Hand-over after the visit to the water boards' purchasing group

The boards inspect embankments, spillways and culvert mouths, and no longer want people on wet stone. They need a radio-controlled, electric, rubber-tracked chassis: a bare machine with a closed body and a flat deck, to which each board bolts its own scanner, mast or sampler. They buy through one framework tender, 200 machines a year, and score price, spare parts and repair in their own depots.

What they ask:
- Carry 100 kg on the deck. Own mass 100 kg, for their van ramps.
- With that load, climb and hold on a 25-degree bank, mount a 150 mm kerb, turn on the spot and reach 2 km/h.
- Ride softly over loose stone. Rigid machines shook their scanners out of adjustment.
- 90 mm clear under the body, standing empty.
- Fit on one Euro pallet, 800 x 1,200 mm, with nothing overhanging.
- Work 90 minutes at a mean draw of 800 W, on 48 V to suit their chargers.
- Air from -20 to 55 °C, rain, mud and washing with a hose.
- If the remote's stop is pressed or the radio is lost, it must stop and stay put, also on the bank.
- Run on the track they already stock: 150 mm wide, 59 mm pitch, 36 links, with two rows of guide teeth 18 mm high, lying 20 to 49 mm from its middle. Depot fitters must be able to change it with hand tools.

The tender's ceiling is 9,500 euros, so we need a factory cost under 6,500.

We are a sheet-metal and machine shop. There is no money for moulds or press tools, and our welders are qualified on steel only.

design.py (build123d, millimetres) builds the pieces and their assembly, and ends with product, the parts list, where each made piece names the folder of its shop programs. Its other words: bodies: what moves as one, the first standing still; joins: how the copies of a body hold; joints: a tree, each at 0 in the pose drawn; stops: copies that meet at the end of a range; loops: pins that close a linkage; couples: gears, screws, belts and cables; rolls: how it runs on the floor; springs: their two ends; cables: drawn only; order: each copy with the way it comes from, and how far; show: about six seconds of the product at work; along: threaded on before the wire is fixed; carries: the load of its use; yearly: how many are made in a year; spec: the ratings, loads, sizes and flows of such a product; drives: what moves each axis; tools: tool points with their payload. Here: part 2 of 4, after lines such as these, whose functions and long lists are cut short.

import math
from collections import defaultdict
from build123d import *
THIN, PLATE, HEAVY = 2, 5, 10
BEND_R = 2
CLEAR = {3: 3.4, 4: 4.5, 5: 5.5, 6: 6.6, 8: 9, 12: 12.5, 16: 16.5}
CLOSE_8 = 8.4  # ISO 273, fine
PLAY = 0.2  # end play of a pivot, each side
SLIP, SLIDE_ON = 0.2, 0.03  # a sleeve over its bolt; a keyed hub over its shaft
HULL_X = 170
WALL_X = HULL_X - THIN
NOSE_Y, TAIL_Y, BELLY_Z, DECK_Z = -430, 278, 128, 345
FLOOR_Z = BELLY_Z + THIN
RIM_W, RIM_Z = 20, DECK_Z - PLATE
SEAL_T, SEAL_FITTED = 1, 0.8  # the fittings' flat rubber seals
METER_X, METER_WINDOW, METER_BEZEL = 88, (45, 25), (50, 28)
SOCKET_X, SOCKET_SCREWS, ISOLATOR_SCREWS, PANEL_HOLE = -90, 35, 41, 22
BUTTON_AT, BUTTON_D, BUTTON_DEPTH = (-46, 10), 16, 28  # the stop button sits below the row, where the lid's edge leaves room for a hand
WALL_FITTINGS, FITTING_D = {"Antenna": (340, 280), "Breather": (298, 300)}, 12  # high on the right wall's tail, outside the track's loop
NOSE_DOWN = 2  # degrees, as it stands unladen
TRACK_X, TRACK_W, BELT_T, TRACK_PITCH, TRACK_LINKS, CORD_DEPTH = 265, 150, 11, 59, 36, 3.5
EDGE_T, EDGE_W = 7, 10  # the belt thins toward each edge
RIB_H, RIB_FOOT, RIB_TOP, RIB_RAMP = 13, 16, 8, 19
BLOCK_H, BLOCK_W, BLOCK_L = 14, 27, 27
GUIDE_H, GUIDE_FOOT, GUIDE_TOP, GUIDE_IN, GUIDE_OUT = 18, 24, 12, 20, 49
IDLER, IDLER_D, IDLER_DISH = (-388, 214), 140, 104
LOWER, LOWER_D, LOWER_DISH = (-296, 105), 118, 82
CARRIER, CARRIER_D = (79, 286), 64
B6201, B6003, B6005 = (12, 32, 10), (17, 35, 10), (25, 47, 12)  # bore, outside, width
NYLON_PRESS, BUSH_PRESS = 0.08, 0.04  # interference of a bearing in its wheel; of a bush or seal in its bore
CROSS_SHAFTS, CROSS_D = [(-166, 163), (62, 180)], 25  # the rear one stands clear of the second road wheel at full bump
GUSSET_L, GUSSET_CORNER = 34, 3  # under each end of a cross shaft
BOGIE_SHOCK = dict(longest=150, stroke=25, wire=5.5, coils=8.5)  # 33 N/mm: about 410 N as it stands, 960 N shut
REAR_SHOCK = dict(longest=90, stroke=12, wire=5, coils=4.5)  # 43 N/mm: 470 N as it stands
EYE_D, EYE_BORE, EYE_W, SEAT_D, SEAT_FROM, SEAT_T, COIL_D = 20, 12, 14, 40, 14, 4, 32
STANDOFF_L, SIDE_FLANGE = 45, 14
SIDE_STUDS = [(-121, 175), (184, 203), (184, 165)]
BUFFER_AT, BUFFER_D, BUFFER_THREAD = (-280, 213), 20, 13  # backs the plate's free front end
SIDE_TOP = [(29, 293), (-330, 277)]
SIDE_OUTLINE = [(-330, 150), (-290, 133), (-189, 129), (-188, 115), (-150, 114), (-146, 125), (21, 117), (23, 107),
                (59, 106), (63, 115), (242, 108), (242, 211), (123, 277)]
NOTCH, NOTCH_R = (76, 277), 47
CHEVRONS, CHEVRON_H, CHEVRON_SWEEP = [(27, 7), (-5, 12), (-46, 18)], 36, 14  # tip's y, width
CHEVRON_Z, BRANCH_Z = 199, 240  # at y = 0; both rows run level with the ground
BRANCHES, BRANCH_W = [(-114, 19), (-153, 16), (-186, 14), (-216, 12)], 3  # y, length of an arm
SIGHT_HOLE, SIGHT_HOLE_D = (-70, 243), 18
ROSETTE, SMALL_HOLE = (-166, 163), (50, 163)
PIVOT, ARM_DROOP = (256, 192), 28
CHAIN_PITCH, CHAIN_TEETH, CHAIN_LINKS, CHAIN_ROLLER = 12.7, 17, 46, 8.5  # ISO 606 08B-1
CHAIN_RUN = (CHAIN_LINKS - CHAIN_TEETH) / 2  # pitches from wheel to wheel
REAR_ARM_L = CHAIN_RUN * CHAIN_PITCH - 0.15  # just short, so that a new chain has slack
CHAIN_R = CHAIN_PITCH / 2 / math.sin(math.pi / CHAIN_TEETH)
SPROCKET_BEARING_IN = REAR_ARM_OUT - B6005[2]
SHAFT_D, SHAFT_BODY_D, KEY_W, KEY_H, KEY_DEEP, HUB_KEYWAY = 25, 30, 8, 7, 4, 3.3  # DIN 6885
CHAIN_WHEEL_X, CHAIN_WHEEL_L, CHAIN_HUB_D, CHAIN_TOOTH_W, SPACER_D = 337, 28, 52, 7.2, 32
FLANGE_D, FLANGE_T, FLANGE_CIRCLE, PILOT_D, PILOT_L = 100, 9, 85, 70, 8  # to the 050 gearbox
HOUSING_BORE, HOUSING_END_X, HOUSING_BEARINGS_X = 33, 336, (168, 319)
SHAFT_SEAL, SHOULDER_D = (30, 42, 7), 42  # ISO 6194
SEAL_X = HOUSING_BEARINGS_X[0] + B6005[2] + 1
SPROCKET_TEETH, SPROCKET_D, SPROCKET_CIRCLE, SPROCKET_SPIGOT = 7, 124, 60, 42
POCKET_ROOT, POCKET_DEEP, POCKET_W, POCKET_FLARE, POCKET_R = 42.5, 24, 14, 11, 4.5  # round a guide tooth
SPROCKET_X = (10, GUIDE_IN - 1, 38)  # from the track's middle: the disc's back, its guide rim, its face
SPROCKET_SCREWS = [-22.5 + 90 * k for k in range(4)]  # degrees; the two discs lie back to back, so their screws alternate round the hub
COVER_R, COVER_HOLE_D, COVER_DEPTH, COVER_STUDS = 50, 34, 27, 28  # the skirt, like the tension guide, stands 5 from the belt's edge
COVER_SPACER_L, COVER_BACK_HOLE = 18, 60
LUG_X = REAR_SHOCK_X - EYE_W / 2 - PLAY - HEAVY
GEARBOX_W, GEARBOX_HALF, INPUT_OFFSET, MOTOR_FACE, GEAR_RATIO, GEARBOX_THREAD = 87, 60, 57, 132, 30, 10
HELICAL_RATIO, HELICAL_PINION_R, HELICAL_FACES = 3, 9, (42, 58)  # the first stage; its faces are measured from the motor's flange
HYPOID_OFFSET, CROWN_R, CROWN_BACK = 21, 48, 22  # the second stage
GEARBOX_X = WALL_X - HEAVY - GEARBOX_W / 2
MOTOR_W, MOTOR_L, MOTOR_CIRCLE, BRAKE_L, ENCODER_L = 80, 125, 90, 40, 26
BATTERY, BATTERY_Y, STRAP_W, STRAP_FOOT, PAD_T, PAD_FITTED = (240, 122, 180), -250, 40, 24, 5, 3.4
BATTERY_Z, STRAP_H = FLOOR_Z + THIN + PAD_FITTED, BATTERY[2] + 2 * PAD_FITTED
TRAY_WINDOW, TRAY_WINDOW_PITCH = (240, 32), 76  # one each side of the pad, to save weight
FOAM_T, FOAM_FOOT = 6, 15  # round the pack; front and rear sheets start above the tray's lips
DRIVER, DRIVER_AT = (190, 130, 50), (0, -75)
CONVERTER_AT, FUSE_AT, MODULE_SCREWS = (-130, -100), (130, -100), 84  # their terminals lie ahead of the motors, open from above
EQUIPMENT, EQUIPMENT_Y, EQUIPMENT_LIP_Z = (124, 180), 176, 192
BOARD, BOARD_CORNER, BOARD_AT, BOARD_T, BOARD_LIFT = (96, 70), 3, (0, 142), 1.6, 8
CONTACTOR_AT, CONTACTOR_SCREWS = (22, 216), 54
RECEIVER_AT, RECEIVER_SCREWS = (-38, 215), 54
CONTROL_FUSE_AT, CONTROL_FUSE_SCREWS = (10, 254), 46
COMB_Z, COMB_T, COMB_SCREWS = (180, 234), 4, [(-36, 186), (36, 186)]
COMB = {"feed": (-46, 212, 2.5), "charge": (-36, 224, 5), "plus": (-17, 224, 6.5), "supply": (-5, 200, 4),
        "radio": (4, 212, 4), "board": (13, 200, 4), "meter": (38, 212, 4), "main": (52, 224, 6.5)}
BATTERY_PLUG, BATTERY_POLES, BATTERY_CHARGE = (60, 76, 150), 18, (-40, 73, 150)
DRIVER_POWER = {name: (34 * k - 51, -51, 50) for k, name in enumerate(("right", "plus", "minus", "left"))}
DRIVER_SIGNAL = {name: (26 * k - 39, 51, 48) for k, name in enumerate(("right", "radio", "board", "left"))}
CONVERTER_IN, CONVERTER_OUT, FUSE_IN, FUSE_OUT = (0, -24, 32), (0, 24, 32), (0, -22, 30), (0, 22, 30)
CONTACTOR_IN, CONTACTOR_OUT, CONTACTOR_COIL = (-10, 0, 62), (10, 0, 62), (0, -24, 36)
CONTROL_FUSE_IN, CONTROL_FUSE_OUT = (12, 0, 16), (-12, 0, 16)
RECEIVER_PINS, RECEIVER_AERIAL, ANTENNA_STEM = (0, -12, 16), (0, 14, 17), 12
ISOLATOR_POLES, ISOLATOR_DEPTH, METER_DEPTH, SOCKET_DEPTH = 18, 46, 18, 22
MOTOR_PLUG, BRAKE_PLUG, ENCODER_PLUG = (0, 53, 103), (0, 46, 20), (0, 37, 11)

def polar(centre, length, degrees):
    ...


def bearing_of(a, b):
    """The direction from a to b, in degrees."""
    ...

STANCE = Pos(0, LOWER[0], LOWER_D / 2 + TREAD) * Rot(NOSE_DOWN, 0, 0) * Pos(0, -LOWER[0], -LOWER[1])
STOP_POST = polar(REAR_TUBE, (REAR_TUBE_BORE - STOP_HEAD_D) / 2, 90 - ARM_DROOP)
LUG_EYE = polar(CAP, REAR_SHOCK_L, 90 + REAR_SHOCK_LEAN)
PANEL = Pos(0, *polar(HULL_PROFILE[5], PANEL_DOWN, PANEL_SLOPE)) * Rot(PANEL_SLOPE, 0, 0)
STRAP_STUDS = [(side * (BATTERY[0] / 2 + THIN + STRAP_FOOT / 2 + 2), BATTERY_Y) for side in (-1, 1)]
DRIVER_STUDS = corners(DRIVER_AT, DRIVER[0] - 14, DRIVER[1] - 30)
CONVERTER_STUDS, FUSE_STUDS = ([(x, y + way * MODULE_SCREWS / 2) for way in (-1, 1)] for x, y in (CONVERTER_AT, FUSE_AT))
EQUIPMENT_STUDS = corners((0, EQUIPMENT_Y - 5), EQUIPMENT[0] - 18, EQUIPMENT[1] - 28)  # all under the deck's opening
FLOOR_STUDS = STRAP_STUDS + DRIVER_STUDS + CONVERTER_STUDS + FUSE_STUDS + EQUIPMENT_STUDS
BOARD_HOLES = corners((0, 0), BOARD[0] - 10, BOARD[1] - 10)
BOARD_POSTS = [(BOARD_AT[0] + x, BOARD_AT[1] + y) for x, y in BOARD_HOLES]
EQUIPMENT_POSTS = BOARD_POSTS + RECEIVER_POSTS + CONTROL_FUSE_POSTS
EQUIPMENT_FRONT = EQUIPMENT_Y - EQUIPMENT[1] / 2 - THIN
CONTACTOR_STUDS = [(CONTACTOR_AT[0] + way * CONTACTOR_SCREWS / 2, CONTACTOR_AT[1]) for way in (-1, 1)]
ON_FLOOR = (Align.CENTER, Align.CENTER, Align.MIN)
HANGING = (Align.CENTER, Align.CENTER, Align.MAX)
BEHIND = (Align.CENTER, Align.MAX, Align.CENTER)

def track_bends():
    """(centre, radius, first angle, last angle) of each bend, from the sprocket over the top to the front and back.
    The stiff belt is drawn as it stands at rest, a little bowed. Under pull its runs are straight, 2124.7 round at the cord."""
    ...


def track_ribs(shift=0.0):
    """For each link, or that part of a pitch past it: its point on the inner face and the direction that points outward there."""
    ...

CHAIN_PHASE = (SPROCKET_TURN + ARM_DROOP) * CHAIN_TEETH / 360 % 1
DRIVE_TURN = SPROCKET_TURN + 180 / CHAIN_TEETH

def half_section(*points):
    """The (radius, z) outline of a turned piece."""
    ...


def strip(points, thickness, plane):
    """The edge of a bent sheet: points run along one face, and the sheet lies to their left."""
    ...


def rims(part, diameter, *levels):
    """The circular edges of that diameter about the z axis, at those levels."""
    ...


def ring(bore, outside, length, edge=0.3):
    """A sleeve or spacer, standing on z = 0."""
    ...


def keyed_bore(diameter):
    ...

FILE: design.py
def make_sprocket_hub():
    """z = 0 is the track's middle. It passes between the arm's plates with 2 mm to spare on each side"""
    back, end = SPROCKET_X[0], SPROCKET_BEARING_IN - 0.1
    with BuildPart() as hub:
        Cylinder(SPROCKET_CIRCLE / 2 + 9, 2 * back)
        Cylinder(SPROCKET_SPIGOT / 2 - 0.05, 2 * end)
        chamfer(rims(hub, SPROCKET_SPIGOT - 0.1, -end, end), 3)
        extrude(keyed_bore(SHAFT_BODY_D + SLIDE_ON), amount=end, both=True, mode=Mode.SUBTRACT)
        with PolarLocations(SPROCKET_CIRCLE / 2, 8, SPROCKET_SCREWS[0]):
            Hole(4)
    return hub.part


def make_sprocket_disc():
    """A pocket for each guide tooth, and a rim behind them that keeps the track in line"""
    back, rim, face = SPROCKET_X
    tip, root = SPROCKET_D / 2, POCKET_ROOT
    with BuildPart() as disc:
        with BuildSketch(Plane.XY.offset(rim - back)) as teeth:
            Circle(tip)
            with PolarLocations(root, SPROCKET_TEETH, 90):
                Polygon((0, -POCKET_W / 2), (POCKET_DEEP, -POCKET_W / 2 - POCKET_FLARE), (POCKET_DEEP, POCKET_W / 2 + POCKET_FLARE), (0, POCKET_W / 2), align=None, mode=Mode.SUBTRACT)
            fillet(teeth.vertices().filter_by(lambda v: math.hypot(v.X, v.Y) < root + 3), POCKET_R)
            fillet(teeth.vertices().filter_by(lambda v: math.hypot(v.X, v.Y) > tip - 0.1 and abs(v.Y) > 0.01), 4)
        extrude(amount=face - rim)
        Cylinder(tip, rim - back, align=ON_FLOOR)
        Hole(SPROCKET_SPIGOT / 2)
        with PolarLocations(SPROCKET_CIRCLE / 2, 4, SPROCKET_SCREWS[0]):
            Hole(CLOSE_8 / 2)
    return disc.part


def make_cover_face():
    """Origin on the rear arm's pivot."""
    with BuildPart() as face:
        with BuildSketch():
            with Locations((REAR_ARM_L / 2, 0)):
                SlotCenterToCenter(REAR_ARM_L, 2 * COVER_R)
                with GridLocations(REAR_ARM_L, 0, 2, 1):
                    Circle(COVER_HOLE_D / 2, mode=Mode.SUBTRACT)
                with GridLocations(0, COVER_STUDS, 1, 2):
                    Circle(CLEAR[8] / 2, mode=Mode.SUBTRACT)
        extrude(amount=THIN)
    return face.part


def make_cover_skirt():
    """A strip rolled to the cover's outline, with its seam in the lower flank."""
    with BuildPart() as skirt:
        with BuildSketch():
            with Locations((REAR_ARM_L / 2, 0)):
                SlotCenterToCenter(REAR_ARM_L, 2 * COVER_R)
                SlotCenterToCenter(REAR_ARM_L, 2 * (COVER_R - THIN), mode=Mode.SUBTRACT)
            with Locations((REAR_ARM_L / 2, -COVER_R)):
                Rectangle(0.4, 4 * THIN, mode=Mode.SUBTRACT)
        extrude(amount=COVER_DEPTH)
    return skirt.part


def make_cover_back():
    """Shuts the chain in from behind, just inside the skirt"""
    with BuildPart() as back:
        with BuildSketch(), Locations((REAR_ARM_L / 2, 0)):
            SlotCenterToCenter(REAR_ARM_L, 2 * (COVER_R - THIN - 1))
            with GridLocations(REAR_ARM_L, 0, 2, 1):
                Circle(COVER_BACK_HOLE / 2, mode=Mode.SUBTRACT)
            with GridLocations(0, COVER_STUDS, 1, 2):
                Circle(CLOSE_8 / 2, mode=Mode.SUBTRACT)
        extrude(amount=THIN)
    return back.part


def make_cover_spacer():
    """Between the rear arm and the cover's back; the same piece carries the sunshade"""
    return ring(8 + SLIP, 14, COVER_SPACER_L)


# ---- Side plates
def make_left_side_plate():
    """Drawn as seen from outside, with its top edge folded inward."""
    rear, front = SIDE_TOP
    slope, outside_r = bearing_of(front, rear), BEND_R + THIN
    fold_from = polar(rear, outside_r, slope - 90)
    level = lambda y, z: (y, z - y * math.tan(math.radians(NOSE_DOWN)))
    with BuildPart() as plate:
        with BuildSketch() as outline:
            Polygon(fold_from, polar(fold_from, math.dist(*SIDE_TOP), slope + 180), *SIDE_OUTLINE, (rear[0], SIDE_OUTLINE[-1][1]), align=None)
            fillet(outline.vertices().filter_by(lambda v: v.Y < 116 and abs(v.X - 63) > 1), 3)
            for centre, radius in ((IDLER, IDLER_D / 2 + 11), ((LOWER[0] - 8, LOWER[1]), LOWER_D / 2 + 11), (PIVOT, COVER_R + 5), (NOTCH, NOTCH_R)):
                with Locations(centre):
                    Circle(radius, mode=Mode.SUBTRACT)
            for tip, width in CHEVRONS:
                with Locations(Location(level(tip, CHEVRON_Z), -NOSE_DOWN)):
                    Polygon((0, 0), (CHEVRON_SWEEP, -CHEVRON_H / 2), (CHEVRON_SWEEP + width, -CHEVRON_H / 2), (width, 0),
                            (CHEVRON_SWEEP + width, CHEVRON_H / 2), (CHEVRON_SWEEP, CHEVRON_H / 2), align=None, mode=Mode.SUBTRACT)
            for y, length in BRANCHES:
                with Locations(level(y, BRANCH_Z - 2)), PolarLocations(0, 3, 180 - NOSE_DOWN):
                    Rectangle(length, BRANCH_W, align=(Align.MIN, Align.CENTER), mode=Mode.SUBTRACT)
            with Locations(SIGHT_HOLE):
                Circle(SIGHT_HOLE_D / 2, mode=Mode.SUBTRACT)
            with Locations(ROSETTE):
                Circle(5, mode=Mode.SUBTRACT)
            for k in range(4):
                with BuildLine(mode=Mode.PRIVATE) as arc:
                    CenterArc(ROSETTE, 12, 90 * k - 20, 40)
                SlotArc(arc.line.edge(), 3.5, mode=Mode.SUBTRACT)
            with Locations(SMALL_HOLE):
                Circle(4, mode=Mode.SUBTRACT)
            with Locations(*SIDE_STUDS):
                Circle(CLEAR[8] / 2, mode=Mode.SUBTRACT)
        extrude(amount=THIN)
        with BuildSketch(Plane((*fold_from, -BEND_R), x_dir=(0, 0, 1), z_dir=(*polar((0, 0), 1, slope + 180), 0))):
            Circle(outside_r)
            Circle(BEND_R, mode=Mode.SUBTRACT)
            Rectangle(outside_r, outside_r, align=Align.MIN, mode=Mode.INTERSECT)
            with Locations((0, BEND_R)):
                Rectangle(SIDE_FLANGE - outside_r, THIN, align=(Align.MAX, Align.MIN))
        extrude(amount=math.dist(*SIDE_TOP) - 4)
    return plate.part


def make_right_side_plate():
    with BuildPart() as plate:
        add(make_left_side_plate())
        mirror(about=Plane.YZ, mode=Mode.REPLACE)
    return plate.part


# ---- Battery hold, equipment plate and board
def make_battery_tray():
    half, lip = BATTERY[1] / 2 + 1 + BEND_R, 18
    with BuildPart() as tray:
        extrude(strip([(-half, lip), (-half, 0), (half, 0), (half, lip)], THIN, Plane.YZ), amount=STRAP_STUDS[1][0] + STRAP_FOOT / 2 - 2, both=True)
        with Locations(*[(x, 0) for x, _ in STRAP_STUDS]):
            Hole(3)
        with BuildSketch():
            with GridLocations(0, TRAY_WINDOW_PITCH, 1, 2):
                RectangleRounded(*TRAY_WINDOW, 5)
        extrude(amount=THIN, mode=Mode.SUBTRACT)
    return tray.part


def make_battery_strap():
    half, top = BATTERY[0] / 2 + 0.5, STRAP_H
    toe = half + THIN + STRAP_FOOT - 1
    with BuildPart() as strap:
        extrude(strip([(-toe, 0), (-half, 0), (-half, top), (half, top), (half, 0), (toe, 0)], THIN, Plane.XZ), amount=STRAP_W / 2, both=True)
        with Locations(*[(x, 0) for x, _ in STRAP_STUDS]):
            Hole(3)
    return strap.part


def make_battery_pad():
    with BuildPart() as pad:
        with BuildSketch():
            RectangleRounded(BATTERY[0] - 10, STRAP_W, 3)
        extrude(amount=PAD_T)
    return pad.part


def pack_panel(*sockets):
    """A sheet of foam for an end of the pack, open round its sockets. Drawn in (x, z) from the pack's foot."""
    with BuildPart() as panel:
        with BuildSketch():
            with Locations((0, FOAM_FOOT)):
                Rectangle(BATTERY[0], BATTERY[2] - FOAM_FOOT, align=(Align.CENTER, Align.MIN))
            for (x, _, z), width, high in sockets:
                with Locations((x, z)):
                    Rectangle(width, high, mode=Mode.SUBTRACT)
        extrude(amount=FOAM_T)
    return panel.part


def make_front_pack_foam():
    return pack_panel()


def make_rear_pack_foam():
    return pack_panel((BATTERY_PLUG, 2 * BATTERY_POLES + 4, 20), (BATTERY_CHARGE, 20, 14))


def make_pack_foam_hoop():
    """A strip folded over the pack, one on each side of the strap"""
    with BuildPart() as hoop:
        with BuildSketch():
            Rectangle(BATTERY[0] + 2 * FOAM_T, BATTERY[2] + FOAM_T, align=(Align.CENTER, Align.MIN))
            Rectangle(BATTERY[0], BATTERY[2], align=(Align.CENTER, Align.MIN), mode=Mode.SUBTRACT)
        extrude(amount=(BATTERY[1] - STRAP_W) / 2 - 1)
    return hoop.part


def make_equipment_plate():
    """Its front edge is folded up to carry the cable comb."""
    width, length = EQUIPMENT
    with BuildPart() as plate:
        extrude(strip([(EQUIPMENT_FRONT, EQUIPMENT_LIP_Z - FLOOR_Z), (EQUIPMENT_FRONT, 0), (EQUIPMENT_Y + length / 2, 0)], THIN, Plane.YZ), amount=width / 2, both=True)
        fillet(plate.edges().filter_by(Axis.Z).group_by(Axis.Y)[-1] + plate.edges().filter_by(Axis.Y).group_by(Axis.Z)[-1], 4)
        with BuildSketch():
            for places, diameter in ((EQUIPMENT_STUDS, 6), (CONTACTOR_STUDS, 5), (EQUIPMENT_POSTS, 4.2)):
                with Locations(*places):
                    Circle(diameter / 2)
        extrude(amount=THIN, mode=Mode.SUBTRACT)
        with BuildSketch(Plane.XZ.offset(-EQUIPMENT_FRONT)), Locations(*[(x, z - FLOOR_Z) for x, z in COMB_SCREWS]):
            Circle(CLEAR[4] / 2)
        extrude(amount=-THIN, mode=Mode.SUBTRACT)
    return plate.part


def make_cable_comb():
    """Each cable is pressed down a slot narrower than its jacket, into a seat of its own size."""
    bottom, top = COMB_Z
    with BuildPart() as comb:
        with BuildSketch():
            with Locations((0, (bottom + top) / 2)):
                RectangleRounded(EQUIPMENT[0], top - bottom, 3)
            for x, z, d in COMB.values():
                with Locations((x, z)):
                    Circle(d / 2, mode=Mode.SUBTRACT)
                    Rectangle(0.8 * d, top - z, align=(Align.CENTER, Align.MIN), mode=Mode.SUBTRACT)
                with Locations((x, top)):
                    RegularPolygon(0.4 * d + 1, 4, mode=Mode.SUBTRACT)
            with Locations(*COMB_SCREWS):
                Circle(CLEAR[4] / 2, mode=Mode.SUBTRACT)
        extrude(amount=COMB_T)
    return comb.part


def make_stop_board():
    """Switches the contactor and the brakes, and feeds the receiver."""
    with BuildPart() as board:
        with BuildSketch():
            RectangleRounded(*BOARD, BOARD_CORNER)
            with Locations(*BOARD_HOLES):
                Circle(1.6, mode=Mode.SUBTRACT)
        extrude(amount=BOARD_T)
    return board.part


# ---- Bought: track, chain and shocks
def belt_outline(depth):
    bends = track_bends()
    with BuildSketch() as outline:
        with BuildLine():
            for (centre, r, first, last), (after, r_after, _, _) in zip(bends, bends[1:] + bends[:1]):
                start, end = polar(centre, r + depth, last), polar(after, r_after + depth, last)
                tangent = math.dist(start, end) < 0.1
                ThreePointArc(polar(centre, r + depth, first), polar(centre, r + depth, (first + last) / 2), end if tangent else start)
                if not tangent:
                    Line(start, end)
        make_face()
    return outline.sketch


def frustum(foot, top, z0, z1, y=0):
    with BuildPart() as block:
        for size, z in ((foot, z0), (top, z1)):
            with BuildSketch(Plane.XY.offset(z)), Locations((0, y)):
                Rectangle(*size)
        loft(ruled=True)
    return block.part


def make_track():
    """The loop lies in the xy plane. Each link has a cross rib with a centre block, and two guide teeth."""
    root, row, guide_w = 3, (GUIDE_IN + GUIDE_OUT) / 2, GUIDE_OUT - GUIDE_IN
    with BuildPart() as tread:
        add(frustum((RIB_FOOT, TRACK_W - 2), (RIB_TOP, TRACK_W - 2 * RIB_RAMP), EDGE_T - 1, BELT_T + RIB_H))
        add(frustum((BLOCK_L + 2, BLOCK_W + 2), (BLOCK_L - 2, BLOCK_W - 2), BELT_T - root, BELT_T + BLOCK_H))
    guides = [frustum((GUIDE_FOOT + 1, guide_w), (GUIDE_TOP, guide_w - 6), 1.5, -GUIDE_H, way * row) for way in (-1, 1)]
    ribs = track_ribs()
    links = [Plane((*point, 0), x_dir=(*polar((0, 0), 1, out + 90), 0), z_dir=(*polar((0, 0), 1, out), 0)).location for point, out in ribs]
    with BuildPart() as track:
        extrude(belt_outline(BELT_T), amount=TRACK_W / 2, both=True)
        for end in (0, -1):
            edge = track.faces().sort_by(Axis.Z)[end]
            chamfer(edge.edges(), BELT_T - EDGE_T, EDGE_W, reference=edge)
        with BuildSketch():
            add(belt_outline(0))
            with Locations(*[Location(polar(point, BELT_T, out), out) for shift in (0.38, 0.62) for point, out in track_ribs(shift)]):
                RegularPolygon(1.4, 4)  # two flex grooves between ribs
        extrude(amount=TRACK_W / 2, both=True, mode=Mode.SUBTRACT)
        add([place * solid for place in links for solid in (tread.part, *guides)])
    return track.part


def chain_rollers():
    """Roller centres round the two chain wheels, with the upper one at the origin and the lower one along x."""
    straight, pitch, half, step = CHAIN_RUN, REAR_ARM_L / CHAIN_RUN, CHAIN_TEETH / 2, 360 / CHAIN_TEETH
    rollers = []
    for k in range(CHAIN_LINKS):
        n = (k + CHAIN_PHASE) % CHAIN_LINKS  # pitches from the top of the lower wheel, toward the upper one
        if n < straight:
            rollers.append((REAR_ARM_L - n * pitch, CHAIN_R))
        elif n < straight + half:
            rollers.append(polar((0, 0), CHAIN_R, 90 + (n - straight) * step))
        elif n < 2 * straight + half:
            rollers.append(((n - straight - half) * pitch, -CHAIN_R))
        else:
            rollers.append(polar((REAR_ARM_L, 0), CHAIN_R, 270 + (n - 2 * straight - half) * step))
    return rollers


def chain_plate(width):
    """A link's side plate, with cut corners"""
    with BuildSketch() as plate:
        Rectangle(CHAIN_PITCH + width, width)
        chamfer(plate.vertices(), 0.3 * width)
    return plate.sketch


def make_chain():
    """Inner and outer plates on their rollers"""
    rollers = chain_rollers()
    plates = [Location(((a[0] + b[0]) / 2, (a[1] + b[1]) / 2), bearing_of(a, b)) for a, b in zip(rollers, rollers[1:] + rollers[:1])]
    with BuildPart() as chain:
        with BuildSketch(), Locations(*rollers):
            Circle(CHAIN_ROLLER / 2)
        extrude(amount=3.9, both=True)
        for z, some, width in ((3.9, plates[0::2], 11.6), (5.5, plates[1::2], 10.6)):
            with BuildSketch(Plane.XY.offset(z), Plane.XY.offset(-z - 1.6)), Locations(*some):
                add(chain_plate(width))
            extrude(amount=1.6)
    return chain.part


def make_chain_wheel():
    """A stock sprocket with its hub on one side"""
    with BuildPart() as chain_wheel:
        with BuildSketch(Plane.XY.offset(CHAIN_WHEEL_L - CHAIN_TOOTH_W)):
            Circle(CHAIN_R + 2.8)
            with PolarLocations(CHAIN_R, CHAIN_TEETH, 90):
                Circle(CHAIN_ROLLER / 2 + 0.1, mode=Mode.SUBTRACT)
                Polygon((-1.5, -4), (4, -6), (4, 6), (-1.5, 4), align=None, mode=Mode.SUBTRACT)
        extrude(amount=CHAIN_TOOTH_W)
        Cylinder(CHAIN_HUB_D / 2, CHAIN_WHEEL_L - CHAIN_TOOTH_W, align=ON_FLOOR)
        extrude(keyed_bore(SHAFT_D + SLIDE_ON), amount=CHAIN_WHEEL_L, mode=Mode.SUBTRACT)
    return chain_wheel.part


def shock_end():
    """An eye about x at the origin, with its spring seat toward +z."""
    with BuildPart() as end:
        Cylinder(EYE_D / 2, EYE_W, rotation=(0, 90, 0))
        with Locations((0, 0, 5)):
            Cylinder(EYE_W / 2 - 0.5, SEAT_FROM - 5, align=ON_FLOOR)
        with Locations((0, 0, SEAT_FROM)):
            Cylinder(SEAT_D / 2, SEAT_T, align=ON_FLOOR)
        chamfer(rims(end, SEAT_D, SEAT_FROM), 1.5)
        Cylinder(EYE_BORE / 2, EYE_W, rotation=(0, 90, 0), mode=Mode.SUBTRACT)
    return end.part


def shock_body(longest, stroke, **_):
    floor, piston = SEAT_FROM + 2, 5
    with BuildPart() as body:
        add(shock_end())
        with Locations((0, 0, SEAT_FROM)):
            Cylinder(11.5, stroke + piston + 7, align=ON_FLOOR)
            with PolarLocations(SEAT_D / 2, 6):  # notches of the preload ring
                Box(4, 6, 2 * SEAT_T + 1, mode=Mode.SUBTRACT)
        with Locations((0, 0, floor)):
            Cylinder(9, stroke + piston, align=ON_FLOOR, mode=Mode.SUBTRACT)
            Cylinder(4.03, longest, align=ON_FLOOR, mode=Mode.SUBTRACT)
    return body.part


def shock_rod(longest, stroke, **_):
    reach = longest - stroke - SEAT_FROM - 2
    with BuildPart() as rod:
        add(shock_end())
        with Locations((0, 0, SEAT_FROM)):
            Cylinder(4, reach - SEAT_FROM, align=ON_FLOOR)
        with Locations((0, 0, reach)):
            Cylinder(8.97, 5, align=HANGING)
    return rod.part


def coil_spring(fitted, wire, coils, coil_d):
    """As fitted, with closed ends."""
    turns, closed = coils + 1.5, 0.75 * (wire + 0.3)
    rise = lambda t: wire / 2 + closed * (min(t, 0.75) + max(t - 0.75 - coils, 0)) / 0.75 + (fitted - wire - 2 * closed) * min(max(t - 0.75, 0), coils) / coils
    steps = round(turns * 12)
    with BuildPart() as spring:
        with BuildLine():
            path = Spline(*[(*polar((0, 0), coil_d / 2, 360 * turns * k / steps), rise(turns * k / steps)) for k in range(steps + 1)])
        with BuildSketch(Plane(path @ 0, z_dir=path % 0)):
            Circle(wire / 2)
        sweep(is_frenet=True)
    return spring.part


def shock_spring(length, wire, coils, **_):
    """Between eyes that far apart."""
    return coil_spring(length - 2 * (SEAT_FROM + SEAT_T), wire, coils, COIL_D)


# ---- Bought: gearmotor
def make_gearbox_case():
    """Size 050 helical-hypoid gearbox: origin on the output, which runs along x; the motor's flange faces -y."""
    flange, (near, far) = Plane.XZ.offset(MOTOR_FACE), HELICAL_FACES
    with BuildPart() as case:
        with BuildSketch(Plane.YZ):
            RectangleRounded(2 * GEARBOX_HALF, 2 * GEARBOX_HALF, 10)
        extrude(amount=GEARBOX_W / 2 - 4, both=True)
        Cylinder(FLANGE_D / 2, GEARBOX_W, rotation=(0, 90, 0))
        Cylinder(PILOT_D / 2 - 0.02, GEARBOX_W + 5, rotation=(0, 90, 0))
        with BuildSketch(flange.offset(10 - near)), Locations((0, (INPUT_OFFSET + HYPOID_OFFSET) / 2)):  # round the helical stage
            SlotCenterToCenter(INPUT_OFFSET - HYPOID_OFFSET, 68, 90)
        extrude(amount=-GEARBOX_HALF)
        with Locations(flange), Locations((0, INPUT_OFFSET)):
            Cylinder(30, near, align=HANGING)
        with BuildSketch(flange), Locations((0, INPUT_OFFSET)):
            RectangleRounded(MOTOR_W, MOTOR_W, 6)
        extrude(amount=-12)
        Cylinder(20.05, GEARBOX_W + 5, rotation=(0, 90, 0), mode=Mode.SUBTRACT)
        Cylinder(CROWN_R + 2, 2 * (CROWN_BACK + PLAY), rotation=(0, 90, 0), mode=Mode.SUBTRACT)
        with Locations(flange), Locations((0, INPUT_OFFSET)):
            Hole(35, 4)
            Hole(12.5, 12)
            with Locations((0, 0, PLAY - 10)):
                Cylinder(14.05, far - 10 + 2 * PLAY, align=HANGING, mode=Mode.SUBTRACT)
            with PolarLocations(MOTOR_CIRCLE / 2, 4, 45):
                Hole(3, 12)
        with Locations(flange), Locations((0, HYPOID_OFFSET, PLAY - near)):
            Cylinder(HELICAL_RATIO * HELICAL_PINION_R + 1, far - near + 2 * PLAY, align=HANGING, mode=Mode.SUBTRACT)
            Cylinder(12.05, MOTOR_FACE - near, align=HANGING, mode=Mode.SUBTRACT)
        for way in (-1, 1):
            with Locations(Plane((way * GEARBOX_W / 2, 0, 0), x_dir=(0, 1, 0), z_dir=(way, 0, 0))), PolarLocations(FLANGE_CIRCLE / 2, 4, 45):
                Hole(4, GEARBOX_THREAD)
    return case.part


def make_gearbox_output():
    """The hypoid crown wheel on its hollow shaft, along z; its teeth face -z."""
    with BuildPart() as output:
        Cylinder(20, GEARBOX_W + 5)
        revolve(half_section((0, -CROWN_BACK), (24, -CROWN_BACK), (24, 9), (32, 9), (CROWN_R, 13), (CROWN_R, CROWN_BACK), (0, CROWN_BACK)))
        extrude(keyed_bore(SHAFT_D + SLIDE_ON), amount=GEARBOX_W, both=True, mode=Mode.SUBTRACT)
        for end in (0, -1):
            chamfer(output.faces().sort_by(Axis.Z)[end].inner_wires()[0].edges(), 1)
    return output.part


def make_gearbox_layshaft():
    """The helical wheel and the hypoid pinion. z = 0 is the motor's flange; both lie toward -z."""
    (near, far), wheel_r, heel, toe = HELICAL_FACES, HELICAL_RATIO * HELICAL_PINION_R - 0.5, MOTOR_FACE - 42, MOTOR_FACE - 24
    with BuildPart() as layshaft:
        revolve(half_section((0, -toe), (8, -toe), (12, -heel), (12, -far), (wheel_r, -far), (wheel_r, -near), (0, -near)))
    return layshaft.part


def make_gearbox_input():
    """The helical pinion, on the sleeve that takes the motor's shaft and key. z = 0 is the motor's flange."""
    near, far = HELICAL_FACES
    with BuildPart() as pinion:
        revolve(half_section((0, -far), (HELICAL_PINION_R, -far), (HELICAL_PINION_R, 1 - near), (14, 1 - near), (14, -10), (12.4, -10), (12.4, -5),
                             (9.51, -5), (9.51, -38), (0, -38)))
        with Locations((0, 9.5, -5)):
            Box(6.04, 5.6, 33, align=HANGING, mode=Mode.SUBTRACT)
    return pinion.part


def make_motor_stator():
    """Frame 80: z = 0 is the flange's face, the case lies toward +z, its plug toward +y."""
    with BuildPart() as stator:
        with BuildSketch():
            RectangleRounded(MOTOR_W, MOTOR_W, 6)
        extrude(amount=8)
        with BuildSketch(Plane.XY.offset(8)):
            Rectangle(MOTOR_W, MOTOR_W)
            with PolarLocations(MOTOR_CIRCLE / 2 + 6, 4, 45):
                Circle(12, mode=Mode.SUBTRACT)
        extrude(amount=MOTOR_L - 8)
        Cylinder(34.98, 3, align=HANGING)
        with Locations(MOTOR_PLUG):
            Box(26, 14, 28, align=BEHIND)
        Hole(9.55)
        with Locations((0, 0, 30)):
            Cylinder(23, 70.4, align=ON_FLOOR, mode=Mode.SUBTRACT)
        with PolarLocations(MOTOR_CIRCLE / 2, 4, 45):
            Hole(CLEAR[6] / 2)
    return stator.part


def make_motor_rotor():
    with BuildPart() as rotor:
        revolve(half_section((0, -35), (9.5, -35), (9.5, 30.2), (22.5, 30.2), (22.5, 100.2), (9.5, 100.2), (9.5, MOTOR_L - 1), (6, MOTOR_L - 1),
                             (6, MOTOR_L + BRAKE_L + 14), (0, MOTOR_L + BRAKE_L + 14)))
        with Locations((0, 9, -20)):
            Box(6, 6, 25)
        with Locations((0, 0, MOTOR_L + 6)):  # the brake's disc
            Cylinder(28, 5, align=ON_FLOOR)
    return rotor.part


def make_motor_brake():
    with BuildPart() as brake:
        Cylinder(37, BRAKE_L, align=ON_FLOOR)
        with Locations(BRAKE_PLUG):
            Box(14, 12, 18, align=BEHIND)
        Hole(6.5)
        with Locations((0, 0, 5.8)):
            Cylinder(29, 5.4, align=ON_FLOOR, mode=Mode.SUBTRACT)
    return brake.part


def make_motor_encoder():
    with BuildPart() as encoder:
        Cylinder(28, ENCODER_L, align=ON_FLOOR)
        fillet(rims(encoder, 56, ENCODER_L), 4)
        with Locations(ENCODER_PLUG):
            Box(18, 12, 14, align=BEHIND)
        Cylinder(6.05, 15, align=ON_FLOOR, mode=Mode.SUBTRACT)
    return encoder.part


# ---- Bought: electrics; each stands on z = 0
def make_battery():
    """Its keyed power and charging sockets face the rear"""
    with BuildPart() as pack:
        Box(*BATTERY, align=ON_FLOOR)
        fillet(pack.edges(), 5)
        with Locations(BATTERY_PLUG):
            Box(2 * BATTERY_POLES, 20, 16, align=BEHIND)
        with Locations(BATTERY_CHARGE):
            Box(16, 20, 10, align=BEHIND)
    return pack.part

def make_motor_driver():
    """Power terminals and signal sockets stand on its top"""
    width, length, high = DRIVER
    with BuildPart() as driver:
        Box(width, length, 4, align=ON_FLOOR)
        Box(width - 30, length, high - 12, align=ON_FLOOR)
        with Locations(*DRIVER_POWER.values()):
            Box(24, 18, 12, align=HANGING)
        with Locations(*DRIVER_SIGNAL.values()):
            Box(18, 10, 10, align=HANGING)
        with Locations((0, 3, high - 12)), GridLocations(10, 0, 15, 1):
            Box(2, 60, 8, align=ON_FLOOR)
        with Locations(*[(x - DRIVER_AT[0], y - DRIVER_AT[1]) for x, y in DRIVER_STUDS]):
            Hole(3)
    return driver.part


def flanged_box(size, screws, screw, flange=3):
    """A module with an ear at each end of y."""
    with BuildPart() as module:
        Box(*size, align=ON_FLOOR)
        fillet(module.edges().filter_by(Axis.Z), 3)
        with BuildSketch():
            SlotCenterToCenter(screws, 3 * screw, 90)
        extrude(amount=flange)
        with GridLocations(0, screws, 1, 2):
            Hole(CLEAR[screw] / 2)
    return module.part


def make_converter():
    """Finned, with a terminal block at each end"""
    with BuildPart() as converter:
        add(flanged_box((54, 64, 22), MODULE_SCREWS, 5))
        with Locations((0, 0, 22)), GridLocations(8, 0, 6, 1):
            Box(2, 28, 6, align=ON_FLOOR)
        with Locations(CONVERTER_IN, CONVERTER_OUT):
            Box(30, 10, 10, align=HANGING)
    return converter.part


def make_fuse_holder():
    """The fuse lies between two studs"""
    with BuildPart() as holder:
        add(flanged_box((28, 64, 18), MODULE_SCREWS, 5))
        with Locations((0, 0, 18)):
            Box(12, 40, 6, align=ON_FLOOR)
        with Locations(FUSE_IN, FUSE_OUT):
            Cylinder(6, 12, align=HANGING)
    return holder.part


def make_control_fuse():
    """A blade fuse stands between its two terminals"""
    with BuildPart() as holder:
        add(flanged_box((14, 36, 12), CONTROL_FUSE_SCREWS, 3, 2), rotation=(0, 0, 90))
        with Locations((0, 0, 12)):
            Box(12, 4, 9, align=ON_FLOOR)
        with Locations(CONTROL_FUSE_IN, CONTROL_FUSE_OUT):
            Box(6, 6, 4, align=HANGING)
    return holder.part


def make_contactor():
    """Two power studs on top, the coil's socket at the front"""
    with BuildPart() as contactor:
        Cylinder(19, 52, align=ON_FLOOR)
        with BuildSketch():
            SlotCenterToCenter(CONTACTOR_SCREWS, 14)
        extrude(amount=3)
        with Locations((0, 0, 52)):
            Box(3, 30, 10, align=ON_FLOOR)
        with Locations(CONTACTOR_IN, CONTACTOR_OUT):
            Cylinder(5, 10, align=HANGING)
        with Locations(CONTACTOR_COIL):
            Box(12, 8, 8, align=(Align.CENTER, Align.MIN, Align.CENTER))
        with GridLocations(CONTACTOR_SCREWS, 0, 2, 1):
            Hole(CLEAR[5] / 2)
    return contactor.part


def make_receiver():
    """Channel pins at the front, the antenna's socket at the rear"""
    with BuildPart() as receiver:
        add(flanged_box((28, 45, 12), RECEIVER_SCREWS, 3, 2))
        with Locations(RECEIVER_PINS):
            Box(24, 10, 4, align=HANGING)
        with Locations(RECEIVER_AERIAL):
            Cylinder(3, 5, align=HANGING)
    return receiver.part


def make_antenna():
    """A puck whose M12 stem points to -z"""
    with BuildPart() as antenna:
        Cylinder(20, 10, align=ON_FLOOR)
        fillet(rims(antenna, 40, 10), 6)
        Cylinder(FITTING_D / 2, ANTENNA_STEM, align=HANGING)
    return antenna.part


def make_breather():
    """Lets the sealed hull breathe as it warms and cools"""
    with BuildPart() as breather:
        add(hexagon(17, 7))
        Cylinder(FITTING_D / 2, ANTENNA_STEM, align=HANGING)
    return breather.part


def flange_seal(screws, width, centre):
    """The flat seal of a panel fitting, which also closes round its two screws"""
    with BuildPart() as seal:
        with BuildSketch():
            SlotCenterToCenter(screws, width)
            Circle(centre / 2)
            Circle(PANEL_HOLE / 2, mode=Mode.SUBTRACT)
            with GridLocations(screws, 0, 2, 1):
                Circle(2, mode=Mode.SUBTRACT)
        extrude(amount=SEAL_T)
    return seal.part


def make_meter_seal():
    """Under the meter's bezel"""
    with BuildPart() as seal:
        with BuildSketch():
            RectangleRounded(*METER_BEZEL, 1.5)
            Rectangle(METER_WINDOW[0] - 0.4, METER_WINDOW[1] - 0.4, mode=Mode.SUBTRACT)
        extrude(amount=SEAL_T)
    return seal.part


def make_battery_meter():
    """Snaps into its window; z = 0 is the back of its bezel."""
    width, high = METER_WINDOW
    with BuildPart() as meter:
        with BuildSketch():
            RectangleRounded(*METER_BEZEL, 1.5)
        extrude(amount=2)
        with Locations((0, 0, 2)):
            Box(width - 7, high - 8, 0.6, align=HANGING, mode=Mode.SUBTRACT)
        Box(width - 0.4, high - 0.4, METER_DEPTH, align=HANGING)
        for way in (-1, 1):
            with BuildSketch(Plane.XZ):
                Polygon(*[(way * (width / 2 + x), -THIN - SEAL_FITTED - z) for x, z in ((-0.3, 0.05), (0.5, 0.05), (-0.3, 7))[::-way]], align=None)
            extrude(amount=5, both=True)
    return meter.part


def make_isolator():
    """Mounted from inside, with its key out; z = 0 is its flange's face."""
    with BuildPart() as isolator:
        with BuildSketch():
            SlotCenterToCenter(ISOLATOR_SCREWS, 14)
            Circle(17)
        extrude(amount=-9)
        Cylinder(16, ISOLATOR_DEPTH - 12, align=HANGING)
        Cylinder(PANEL_HOLE / 2 - 0.2, THIN + SEAL_FITTED, align=ON_FLOOR)
        with Locations((0, 0, THIN + SEAL_FITTED)):
            Hole(7, 12)
            Box(18, 4, 12, align=HANGING, mode=Mode.SUBTRACT)
        with Locations((0, 0, -ISOLATOR_DEPTH)), GridLocations(ISOLATOR_POLES, 0, 2, 1):
            Cylinder(5, 12, align=ON_FLOOR)
        with GridLocations(ISOLATOR_SCREWS, 0, 2, 1):
            Hole(2)
    return isolator.part


def make_charging_socket():
    """With its hinged flap shut; z = 0 is the back of its flange."""
    with BuildPart() as socket:
        with BuildSketch():
            SlotCenterToCenter(SOCKET_SCREWS, 11)
            RectangleRounded(28, 28, 7)
        extrude(amount=2.5)
        with BuildSketch():
            RectangleRounded(25, 26, 7)
        extrude(amount=7)
        fillet(socket.edges().group_by(Axis.Z)[-1], 1.5)
        with Locations((0, -13, 5)):
            Cylinder(2.5, 16, rotation=(0, 90, 0))
        Cylinder(PANEL_HOLE / 2 - 0.3, SOCKET_DEPTH, align=HANGING)
        with GridLocations(SOCKET_SCREWS, 0, 2, 1):
            Hole(CLEAR[4] / 2)
    return socket.part


def make_stop_button():
    """Latches when pressed; z = 0 is the back of its collar."""
    with BuildPart() as button:
        Cylinder(14, 4, align=ON_FLOOR)
        Cylinder(9, 13, align=ON_FLOOR)
        with Locations((0, 0, 12)):
            Cylinder(15, 10, align=ON_FLOOR)
        fillet(rims(button, 30, 22), 4)
        Cylinder(BUTTON_D / 2, 12, align=HANGING)
        Cylinder(BUTTON_D / 2 - 0.8, BUTTON_DEPTH, align=HANGING)
    return button.part


# ---- Bought: standard parts
SOCKET_HEAD = {3: (5.5, 2.5), 5: (8.5, 4), 6: (10, 5), 8: (13, 6), 12: (18, 10), 16: (24, 14)}  # head, key
BUTTON_HEAD = {4: (7.6, 2.2, 2.5), 5: (9.5, 2.75, 3), 8: (14, 4.4, 5)}  # head, its height, key
HEXAGON = {4: (7, 3.2, 5), 5: (8, 4.7, 6.2), 8: (13, 6.8, 9.2), 12: (18, 10.8, 14.4)}  # across flats, height, with its insert


def shank(d, length):
    tip = min(0.12 * d, 0.6)
    return half_section((0, 0), (0, -length), (d / 2 - tip, -length), (d / 2, tip - length), (d / 2, 0))


def cap_screw(d, length):
    head, key = SOCKET_HEAD[d]
    with BuildPart() as screw:
        Cylinder(head / 2, d, align=ON_FLOOR)
        chamfer(rims(screw, head, d), d / 11)
        revolve(shank(d, length))
        with BuildSketch(Plane.XY.offset(d)):
            RegularPolygon(key / 2, 6, major_radius=False)
        extrude(amount=-0.55 * d, mode=Mode.SUBTRACT)
    return screw.part


def button_screw(d, length):
    head, high, key = BUTTON_HEAD[d]
    with BuildPart() as screw:
        with BuildSketch(Plane.XZ):
            with BuildLine():
                Polyline((0.2 * head + 0.5, high), (0, high), (0, 0), (head / 2, 0), (head / 2, 0.15 * high))
                RadiusArc((0.2 * head + 0.5, high), (head / 2, 0.15 * high), 0.6 * head)
            make_face()
        revolve()
        revolve(shank(d, length))
        with BuildSketch(Plane.XY.offset(high)):
            RegularPolygon(key / 2, 6, major_radius=False)
        extrude(amount=-0.6 * high, mode=Mode.SUBTRACT)
    return screw.part


def countersunk_screw(d, length):
    head = 2.24 * d
    with BuildPart() as screw:
        Cone(d / 2, head / 2, (head - d) / 2, align=HANGING)
        revolve(shank(d, length))
        with BuildSketch():
            RegularPolygon(0.31 * d, 6, major_radius=False)
        extrude(amount=-0.44 * d, mode=Mode.SUBTRACT)
    return screw.part


def hexagon(flats, high):
    with BuildPart() as blank:
        with BuildSketch():
            RegularPolygon(flats / 2, 6, major_radius=False)
        extrude(amount=high)
        revolve(half_section((0, 0), (flats / 2, 0), (0.58 * flats, 0.062 * flats), (0.58 * flats, high - 0.062 * flats), (flats / 2, high), (0, high)), mode=Mode.INTERSECT)
    return blank.part


def hexagon_screw(d, length):
    with BuildPart() as screw:
        add(hexagon(HEXAGON[d][0], 0.7 * d))
        revolve(shank(d, length))
    return screw.part


def nut(d, high=None, locking=False):
    flats, plain, insert = HEXAGON[d]
    with BuildPart() as body:
        add(hexagon(flats, high or plain))
        if locking:
            with Locations((0, 0, plain)):
                Cone(0.47 * flats, 0.4 * flats, insert - plain, align=ON_FLOOR)
        Hole(d / 2)
    return body.part


def stud(d, length):
    with BuildPart() as pin:
        Cylinder(d / 2, length, align=ON_FLOOR)
        chamfer(rims(pin, d, length), 0.6)
    return pin.part


def standoff(length):
    """M8: tapped at z = 0, with its stud at the far end."""
    with BuildPart() as post:
        add(hexagon(13, length))
        with Locations((0, 0, length)):
            add(stud(8, 16))
        Cylinder(4, 16, align=ON_FLOOR, mode=Mode.SUBTRACT)
    return post.part


def make_buffer():
    """Rubber, bonded to a tapped steel foot at z = 0"""
    with BuildPart() as buffer:
        Cylinder(BUFFER_D / 2, STANDOFF_L, align=ON_FLOOR)
        fillet(rims(buffer, BUFFER_D, STANDOFF_L), 2)
        Cylinder(4, BUFFER_THREAD, align=ON_FLOOR, mode=Mode.SUBTRACT)
    return buffer.part


def inner_ring(bearing):
    bore, outside, width = bearing
    return ring(bore, bore + 0.32 * (outside - bore), width, 0)


def outer_ring(bearing):
    """With its two seals."""
    bore, outside, width = bearing
    with BuildPart() as race:
        add(ring(bore + 0.32 * (outside - bore) + 0.6, outside, width, 0))
        for z, align in ((0, ON_FLOOR), (width, HANGING)):
            with Locations((0, 0, z)):
                Cylinder(outside / 2 - 0.1 * (outside - bore), 0.3, align=align, mode=Mode.SUBTRACT)
    return race.part


def flanged_bush(bore, outside, length, flange, thickness):
    """z = 0 is the underside of its flange."""
    with BuildPart() as bush:
        Cylinder(flange / 2, thickness, align=ON_FLOOR)
        Cylinder((outside + BUSH_PRESS) / 2, length - thickness, align=HANGING)
        Hole(bore / 2)
        chamfer(rims(bush, outside + BUSH_PRESS, thickness - length), 0.5)
    return bush.part


def circlip(groove, outside, thickness):
    with BuildPart() as clip:
        with BuildSketch():
            Circle(outside / 2)
            Circle(groove / 2, mode=Mode.SUBTRACT)
            Rectangle(3, outside, align=(Align.CENTER, Align.MIN), mode=Mode.SUBTRACT)
        extrude(amount=thickness)
    return clip.part


def lip_seal():
    lip, case = SHAFT_SEAL[0] / 2, (SHAFT_SEAL[1] + BUSH_PRESS) / 2
    with BuildPart() as seal:
        revolve(half_section((lip, 4), (lip + 2, 1.5), (case - 2, 1.5), (case - 2, 7), (case, 7), (case, 0), (lip + 1, 0), (lip, 2.5)))
    return seal.part


def parallel_key(length):
    with BuildPart() as key:
        with BuildSketch():
            SlotOverall(length, KEY_W)
        extrude(amount=KEY_H)
    return key.part


# ---- Where each copy sits, what it moves with, and the order in which it goes in
PLACES, BODIES = defaultdict(list), defaultdict(list, hull=[])
JOINS, JOINTS, STOPS, LOOPS, COUPLES, SPRINGS, DRIVES = ([] for _ in range(7))
UP, REARWARD, ACROSS = (0, 0, 1), (0, 1, 0), (1, 0, 0)
SIDES = {"right": -1, "left": 1}


def point(*xyz):
    """A point of the hull's frame, as the robot stands."""
    return list((STANCE * Pos(*xyz)).position)


def way(direction):
    return list(Vector(*direction).rotate(Axis.X, NOSE_DOWN))


def facing(sign, x, at, turn=0):
    """A frame at x and (y, z) whose z points along sign * x, and whose y is up until it is turned."""
    return Pos(x, *at) * Rot(turn, 0, 0) * Plane((0, 0, 0), x_dir=(0, sign, 0), z_dir=(sign, 0, 0)).location


def outward(side, x, at, turn=0):
    return facing(side, side * x, at, turn)


def inward(side, x, at, turn=0):
    return facing(-side, side * x, at, turn)


def flat(side, x, thickness, at=(0, 0), turn=0):
    """For a plate drawn in (y, z), whose inboard face lies at x."""
    return facing(1, x if side > 0 else -x - thickness, at, turn)


def copy(piece, body, place):
    PLACES[piece].append(STANCE * place)
    BODIES[body].append(f"{piece}-{len(PLACES[piece])}")
    return BODIES[body][-1]


def put(steps, copies, direction=None, travel=40):
    steps.append({"put": copies} | ({"from": way(direction), "travel": travel} if direction else {}))
    return copies


def fit(steps, piece, body, places, travel=40, sense=1):
    """Copies that come in along their own z axis."""
    return put(steps, [copy(piece, body, place) for place in places], tuple(Plane(places[0]).z_dir * sense), travel)


def reach_in(steps, piece, places, *moves):
    """Copies that go into the hull by several moves, given from their place outward."""
    steps.append({"put": [copy(piece, "hull", place) for place in places], "path": [way(move) for move in moves]})


def group(steps, name, parts, direction=None, travel=40):
    steps.append({"group": name, "steps": parts})
    put(steps, ["@" + name], direction, travel)


def join(kind, piece, *others):
    JOINS.extend([other, piece, kind] for other in others)


def hinge(name, on, x, at, axis=ACROSS, **more):
    """Each joint is named after the body that it moves."""
    JOINTS.append({"name": name, "type": "hinge", "on": on, "moves": name, "at": point(x, *at), "axis": way(axis), **more})


def bearing(steps, size, inner_body, outer_body, place, sense=1):
    rings = [copy(f"Bearing {size} inner ring", inner_body, place), copy(f"Bearing {size} outer ring", outer_body, place)]
    return put(steps, rings, tuple(Plane(place).z_dir * sense), 130 if size == 6005 else 20)


def build_hull(steps):
    wrap = put(steps, [copy("Hull wrap", "hull", Location())])[0]
    walls, posts = [], []
    for name, side in SIDES.items():
        parts = []
        wall = put(parts, [copy(f"{name.title()} hull side", "hull", flat(side, WALL_X, THIN))])[0]
        plates = put(parts, [copy(piece, "hull", flat(side, WALL_X - t, t, at)) for piece, t, at in (("Drive plate", HEAVY, PIVOT), ("Tension post", PLATE, CARRIER))], (-side, 0, 0), 20)
        stop, = fit(parts, "Stop post", "hull", [outward(side, WALL_X - HEAVY, STOP_POST)], 20)
        if walls:
            shafts = put(steps, [copy("Cross shaft", "hull", facing(1, 0, at)) for at in CROSS_SHAFTS], ACROSS, 200)
        group(steps, f"{name} wall", parts, (side, 0, 0), 180)
        join("weld", wall, wrap, *plates)  # MIG fillets
        join("weld", stop, wall, plates[0])
        walls.append(wall)
        posts += plates
    for piece, shaft, (y, _) in zip(("Front shaft gusset", "Rear shaft gusset"), shafts, CROSS_SHAFTS):
        places = [Pos(side * (WALL_X - GUSSET_L / 2), y + PLATE / 2, FLOOR_Z) * Plane.XZ.location for side in SIDES.values()]
        for gusset, wall in zip(fit(steps, piece, "hull", places, 60), walls):
            join("weld", gusset, shaft, wall, wrap)  # MIG, on both faces
    rim, = fit(steps, "Deck rim", "hull", [Pos(0, 0, RIM_Z)], 20)
    join("weld", rim, wrap, *walls, *posts)
    join("weld", wrap, *posts)
    for shaft in shafts:
        join("weld", shaft, *walls)
    join("weld", wrap, *put(steps, [copy("Shock lug", "hull", flat(side, LUG_X, HEAVY, LUG_EYE)) for side in SIDES.values()], REARWARD))
    join("press", wrap, *fit(steps, "Clinch stud", "hull", [Pos(*at, BELLY_Z) for at in FLOOR_STUDS], 20, -1))  # before the coat, which seals their flush heads
    return wrap, dict(zip(SIDES, walls)), rim


def build_power_units(steps):
    for piece, at, studs, flange in (("Motor driver", DRIVER_AT, DRIVER_STUDS, 4), ("Converter", CONVERTER_AT, CONVERTER_STUDS, 3), ("Fuse holder", FUSE_AT, FUSE_STUDS, 3)):
        reach_in(steps, piece, [Pos(*at, FLOOR_Z)], (0, 0, 60), (-at[0] / 2, 0, 10), (0, 0, 200))
        fit(steps, "Lock nut M5", "hull", [Pos(*stud_at, FLOOR_Z + flange) for stud_at in studs], 15)


def build_controls(steps):
    parts, top = [], FLOOR_Z + THIN
    plate = put(parts, [copy("Equipment plate", "hull", Pos(0, 0, FLOOR_Z))])[0]
    join("press", plate, *fit(parts, "Clinch stud", "hull", [Pos(*at, FLOOR_Z) for at in CONTACTOR_STUDS], 20, -1))
    join("press", plate, *fit(parts, "Clinch standoff", "hull", [Pos(*at, FLOOR_Z) for at in EQUIPMENT_POSTS], 20, -1))
    fit(parts, "Contactor", "hull", [Pos(*CONTACTOR_AT, top)])
    fit(parts, "Lock nut M5", "hull", [Pos(*at, top + 3) for at in CONTACTOR_STUDS], 15)
    fit(parts, "Stop board", "hull", [Pos(*BOARD_AT, FLOOR_Z + BOARD_LIFT)])
    fit(parts, "Radio receiver", "hull", [Pos(*RECEIVER_AT, FLOOR_Z + BOARD_LIFT)])
    fit(parts, "Control fuse", "hull", [Pos(*CONTROL_FUSE_AT, FLOOR_Z + BOARD_LIFT)])
    fit(parts, "Board screw with nylon patch", "hull", [Pos(*at, FLOOR_Z + BOARD_LIFT + (BOARD_T if at in BOARD_POSTS else 2)) for at in EQUIPMENT_POSTS], 15)
    lip = Plane.XZ.offset(-EQUIPMENT_FRONT).location
    fit(parts, "Cable comb", "hull", [lip], 20)
    fit(parts, "Socket and comb screw", "hull", [lip * Pos(*at, COMB_T) for at in COMB_SCREWS], 15)
    fit(parts, "Lock nut M4", "hull", [lip * Pos(*at, -THIN) * Rot(180, 0, 0) for at in COMB_SCREWS], 15)
    steps.append({"group": "equipment plate", "steps": parts})
    steps.append({"put": ["@equipment plate"], "path": [way(move) for move in ((0, 0, 70), (0, -30, 0), (0, 0, 160))]})
    fit(steps, "Lock nut M5", "hull", [Pos(*at, top) for at in EQUIPMENT_STUDS], 15)


def build_fittings(steps, wrap):
    """What passes through the hull's skin, each on its seal."""
    side = SIDES["right"]
    for piece, at in WALL_FITTINGS.items():
        fit(steps, "Wall seal", "hull", [outward(side, HULL_X, at)], 10)
        fit(steps, piece, "hull", [outward(side, HULL_X + SEAL_FITTED, at)], 20)
        reach_in(steps, "Fitting nut", [inward(side, WALL_X, at)], (-side * 16, 0, 0), (-side * 10, 270 - at[0], 300 - at[1]), (0, -30, 0), (0, 0, 100))
    from_inside = tuple(Plane(PANEL).z_dir * -10), (0, -100, 0), (0, 0, 100)
    fit(steps, "Meter seal", "hull", [PANEL * Pos(METER_X, 0, 0)], 10)
    join("snap", wrap, *fit(steps, "Battery meter", "hull", [PANEL * Pos(METER_X, 0, SEAL_FITTED)], 25))
    reach_in(steps, "Isolator seal", [PANEL * Pos(0, 0, -THIN - SEAL_T)], *from_inside)
    reach_in(steps, "Isolator", [PANEL * Pos(0, 0, -THIN - SEAL_FITTED)], *from_inside)
    fit(steps, "Panel screw with nylon patch", "hull", [PANEL * Pos(k * ISOLATOR_SCREWS / 2, 0, 0) for k in (-1, 1)], 15)
    fit(steps, "Socket seal", "hull", [PANEL * Pos(SOCKET_X, 0, 0)], 10)
    fit(steps, "Charging socket", "hull", [PANEL * Pos(SOCKET_X, 0, SEAL_FITTED)], 30)
    holes = [PANEL * Pos(SOCKET_X + k * SOCKET_SCREWS / 2, 0, 0) for k in (-1, 1)]
    fit(steps, "Socket and comb screw", "hull", [at * Pos(0, 0, SEAL_FITTED + 2.5) for at in holes], 15)
    reach_in(steps, "Lock nut M4", [at * Pos(0, 0, -THIN) * Rot(180, 0, 30) for at in holes], *from_inside)
    button_at = PANEL * Pos(*BUTTON_AT, 0)
    fit(steps, "Stop seal", "hull", [button_at], 10)
    fit(steps, "Stop button", "hull", [button_at * Pos(0, 0, SEAL_FITTED)])
    reach_in(steps, "Stop nut", [button_at * Pos(0, 0, -THIN) * Rot(180, 0, 0)], tuple(Plane(PANEL).z_dir * -32), *from_inside[1:])


def motor_flange(side):
    return Pos(side * GEARBOX_X, PIVOT[0] - MOTOR_FACE, PIVOT[1] + INPUT_OFFSET) * Plane.XZ.location


def build_gearmotor(steps, name, side):
    parts, drive, stage, rotor, x = [], f"{name} drive", f"{name} layshaft", f"{name} motor", side * GEARBOX_X
    flange = motor_flange(side)
    _, output, layshaft, pinion = put(parts, [copy("Gearbox case", "hull", Pos(x, *PIVOT)), copy("Gearbox output", drive, facing(1, x, PIVOT, DRIVE_TURN)),
                                              copy("Gearbox layshaft", stage, flange * Pos(0, HYPOID_OFFSET - INPUT_OFFSET)), copy("Gearbox input", rotor, flange)])
    motor = put(parts, [copy("Motor stator", "hull", flange), copy("Motor rotor", rotor, flange), copy("Motor brake", "hull", flange * Pos(0, 0, MOTOR_L)),
                        copy("Motor encoder", "hull", flange * Pos(0, 0, MOTOR_L + BRAKE_L))], (0, -1, 0), 50)
    fit(parts, "Motor screw with thread lock", "hull", [flange * Pos(*polar((0, 0), MOTOR_CIRCLE / 2, 45 + 90 * k), 8) for k in range(4)], 25)
    steps.append({"group": f"{name} gearmotor", "steps": parts})
    steps.append({"put": [f"@{name} gearmotor"], "path": [way((-side * 14, 0, 0)), way((0, -70, 0)), way((0, 0, 230))]})
    hinge(drive, "hull", x, PIVOT)
    hinge(stage, "hull", x, (PIVOT[0] - GEARBOX_HALF, PIVOT[1] + HYPOID_OFFSET), REARWARD)
    hinge(rotor, "hull", x, (PIVOT[0] - MOTOR_FACE, PIVOT[1] + INPUT_OFFSET), REARWARD)
    COUPLES.append({"follows": stage, "drive": drive, "ratio": GEAR_RATIO / HELICAL_RATIO, "between": [layshaft, output], "unit": True})
    COUPLES.append({"follows": rotor, "drive": stage, "ratio": -HELICAL_RATIO, "between": [pinion, layshaft], "unit": True})
    # The driver's current limits, 16 A lasting and 40 A peak, keep the torque to what gearbox and chain are rated for; 100 rpm is 2.5 km/h
    DRIVES.append({"joint": drive, "by": motor[:2], "rated": 53, "peak": 130, "speed": 600, "brake": True})


def key_place(side, x, at, turn, diameter):
    return outward(side, x, at, turn) * Plane((0, diameter / 2 - KEY_DEEP, 0), x_dir=(0, 0, 1), z_dir=(0, 1, 0)).location


def build_pivot(steps, name, side, wall):
    parts, drive = [], f"{name} drive"
    on_axis = lambda x: outward(side, x, PIVOT, DRIVE_TURN)
    housing = put(parts, [copy("Pivot housing", "hull", outward(side, HULL_X, PIVOT))])[0]
    shaft, = fit(parts, "Drive shaft", drive, [on_axis(0)], 270)
    join("press", housing, *fit(parts, "Shaft seal", "hull", [inward(side, SEAL_X + SHAFT_SEAL[2], PIVOT)], 130))
    for x, sense in zip(HOUSING_BEARINGS_X, (-1, 1)):
        join("press", shaft, bearing(parts, 6005, drive, "hull", on_axis(x), sense)[0])
    join("snap", shaft, *fit(parts, "Circlip 25", drive, [on_axis(HOUSING_BEARINGS_X[0] - 1.2)], 100, -1))
    fit(parts, "Long key", drive, [key_place(side, GEARBOX_X, PIVOT, DRIVE_TURN, SHAFT_D)], 10)
    fit(parts, "Drive shaft spacer", drive, [on_axis(HOUSING_BEARINGS_X[1] + B6005[2])], 45)
    group(steps, f"{name} pivot", parts, (side, 0, 0), 110)
    join("glue", wall, housing)  # flange sealant, which carries no load
    for piece, first in (("Housing screw with thread lock", 0), ("Gearbox screw with thread lock", 45)):
        fit(steps, piece, "hull", [outward(side, HULL_X + FLANGE_T, polar(PIVOT, FLANGE_CIRCLE / 2, first + 90 * k)) for k in range(4)])
    return housing


def shock(name, kind, side, x, on, anchor, to, end):
    """A coil-over shock between a fixed eye and a moving one; returns its three copies."""
    sizes, length, angle = (REAR_SHOCK if kind == "Rear" else BOGIE_SHOCK), math.dist(anchor, end), bearing_of(anchor, end)
    along, rod_body = Pos(side * x, *anchor) * Rot(angle - 90, 0, 0), f"{name} rod"
    spring_piece = "Rear shock spring" if kind == "Rear" else f"{kind} shock spring"
    family = "Rear" if kind == "Rear" else "Bogie"
    body = copy(f"{family} shock body", name, along)
    rod = copy(f"{family} shock rod", rod_body, along * Pos(0, 0, length) * Rot(180, 0, 0))
    spring = copy(spring_piece, name, along * Pos(0, 0, SEAT_FROM + SEAT_T))
    travel = [round(sizes["longest"] - shut - length, 3) for shut in (sizes["stroke"], 0)]
    hinge(name, on, side * x, anchor)
    JOINTS.append({"name": rod_body, "type": "slide", "on": name, "moves": rod_body, "at": point(side * x, *end), "axis": way((0, *polar((0, 0), 1, angle))), "range": travel})
    STOPS.extend({"joint": rod_body, "at": at, "between": [rod, body]} for at in travel)
    LOOPS.append({"between": [rod_body, to], "at": point(side * x, *end), "axis": ACROSS})
    SPRINGS.append({"copy": spring, "from": [name, point(side * x, *polar(anchor, SEAT_FROM + SEAT_T, angle))],
                    "to": [rod_body, point(side * x, *polar(end, -SEAT_FROM - SEAT_T, angle))]})
    return [body, rod, spring]


def swing(pivot, eye, anchor, sizes):
    """The angles of an arm at which its shock is at full length and shut."""
    arm, far, now = math.dist(pivot, eye), math.dist(pivot, anchor), (bearing_of(pivot, anchor) - bearing_of(pivot, eye)) % 360
    return [round(now - math.degrees(math.acos((arm ** 2 + far ** 2 - length ** 2) / (2 * arm * far))), 3) for length in (sizes["longest"], sizes["longest"] - sizes["stroke"])]
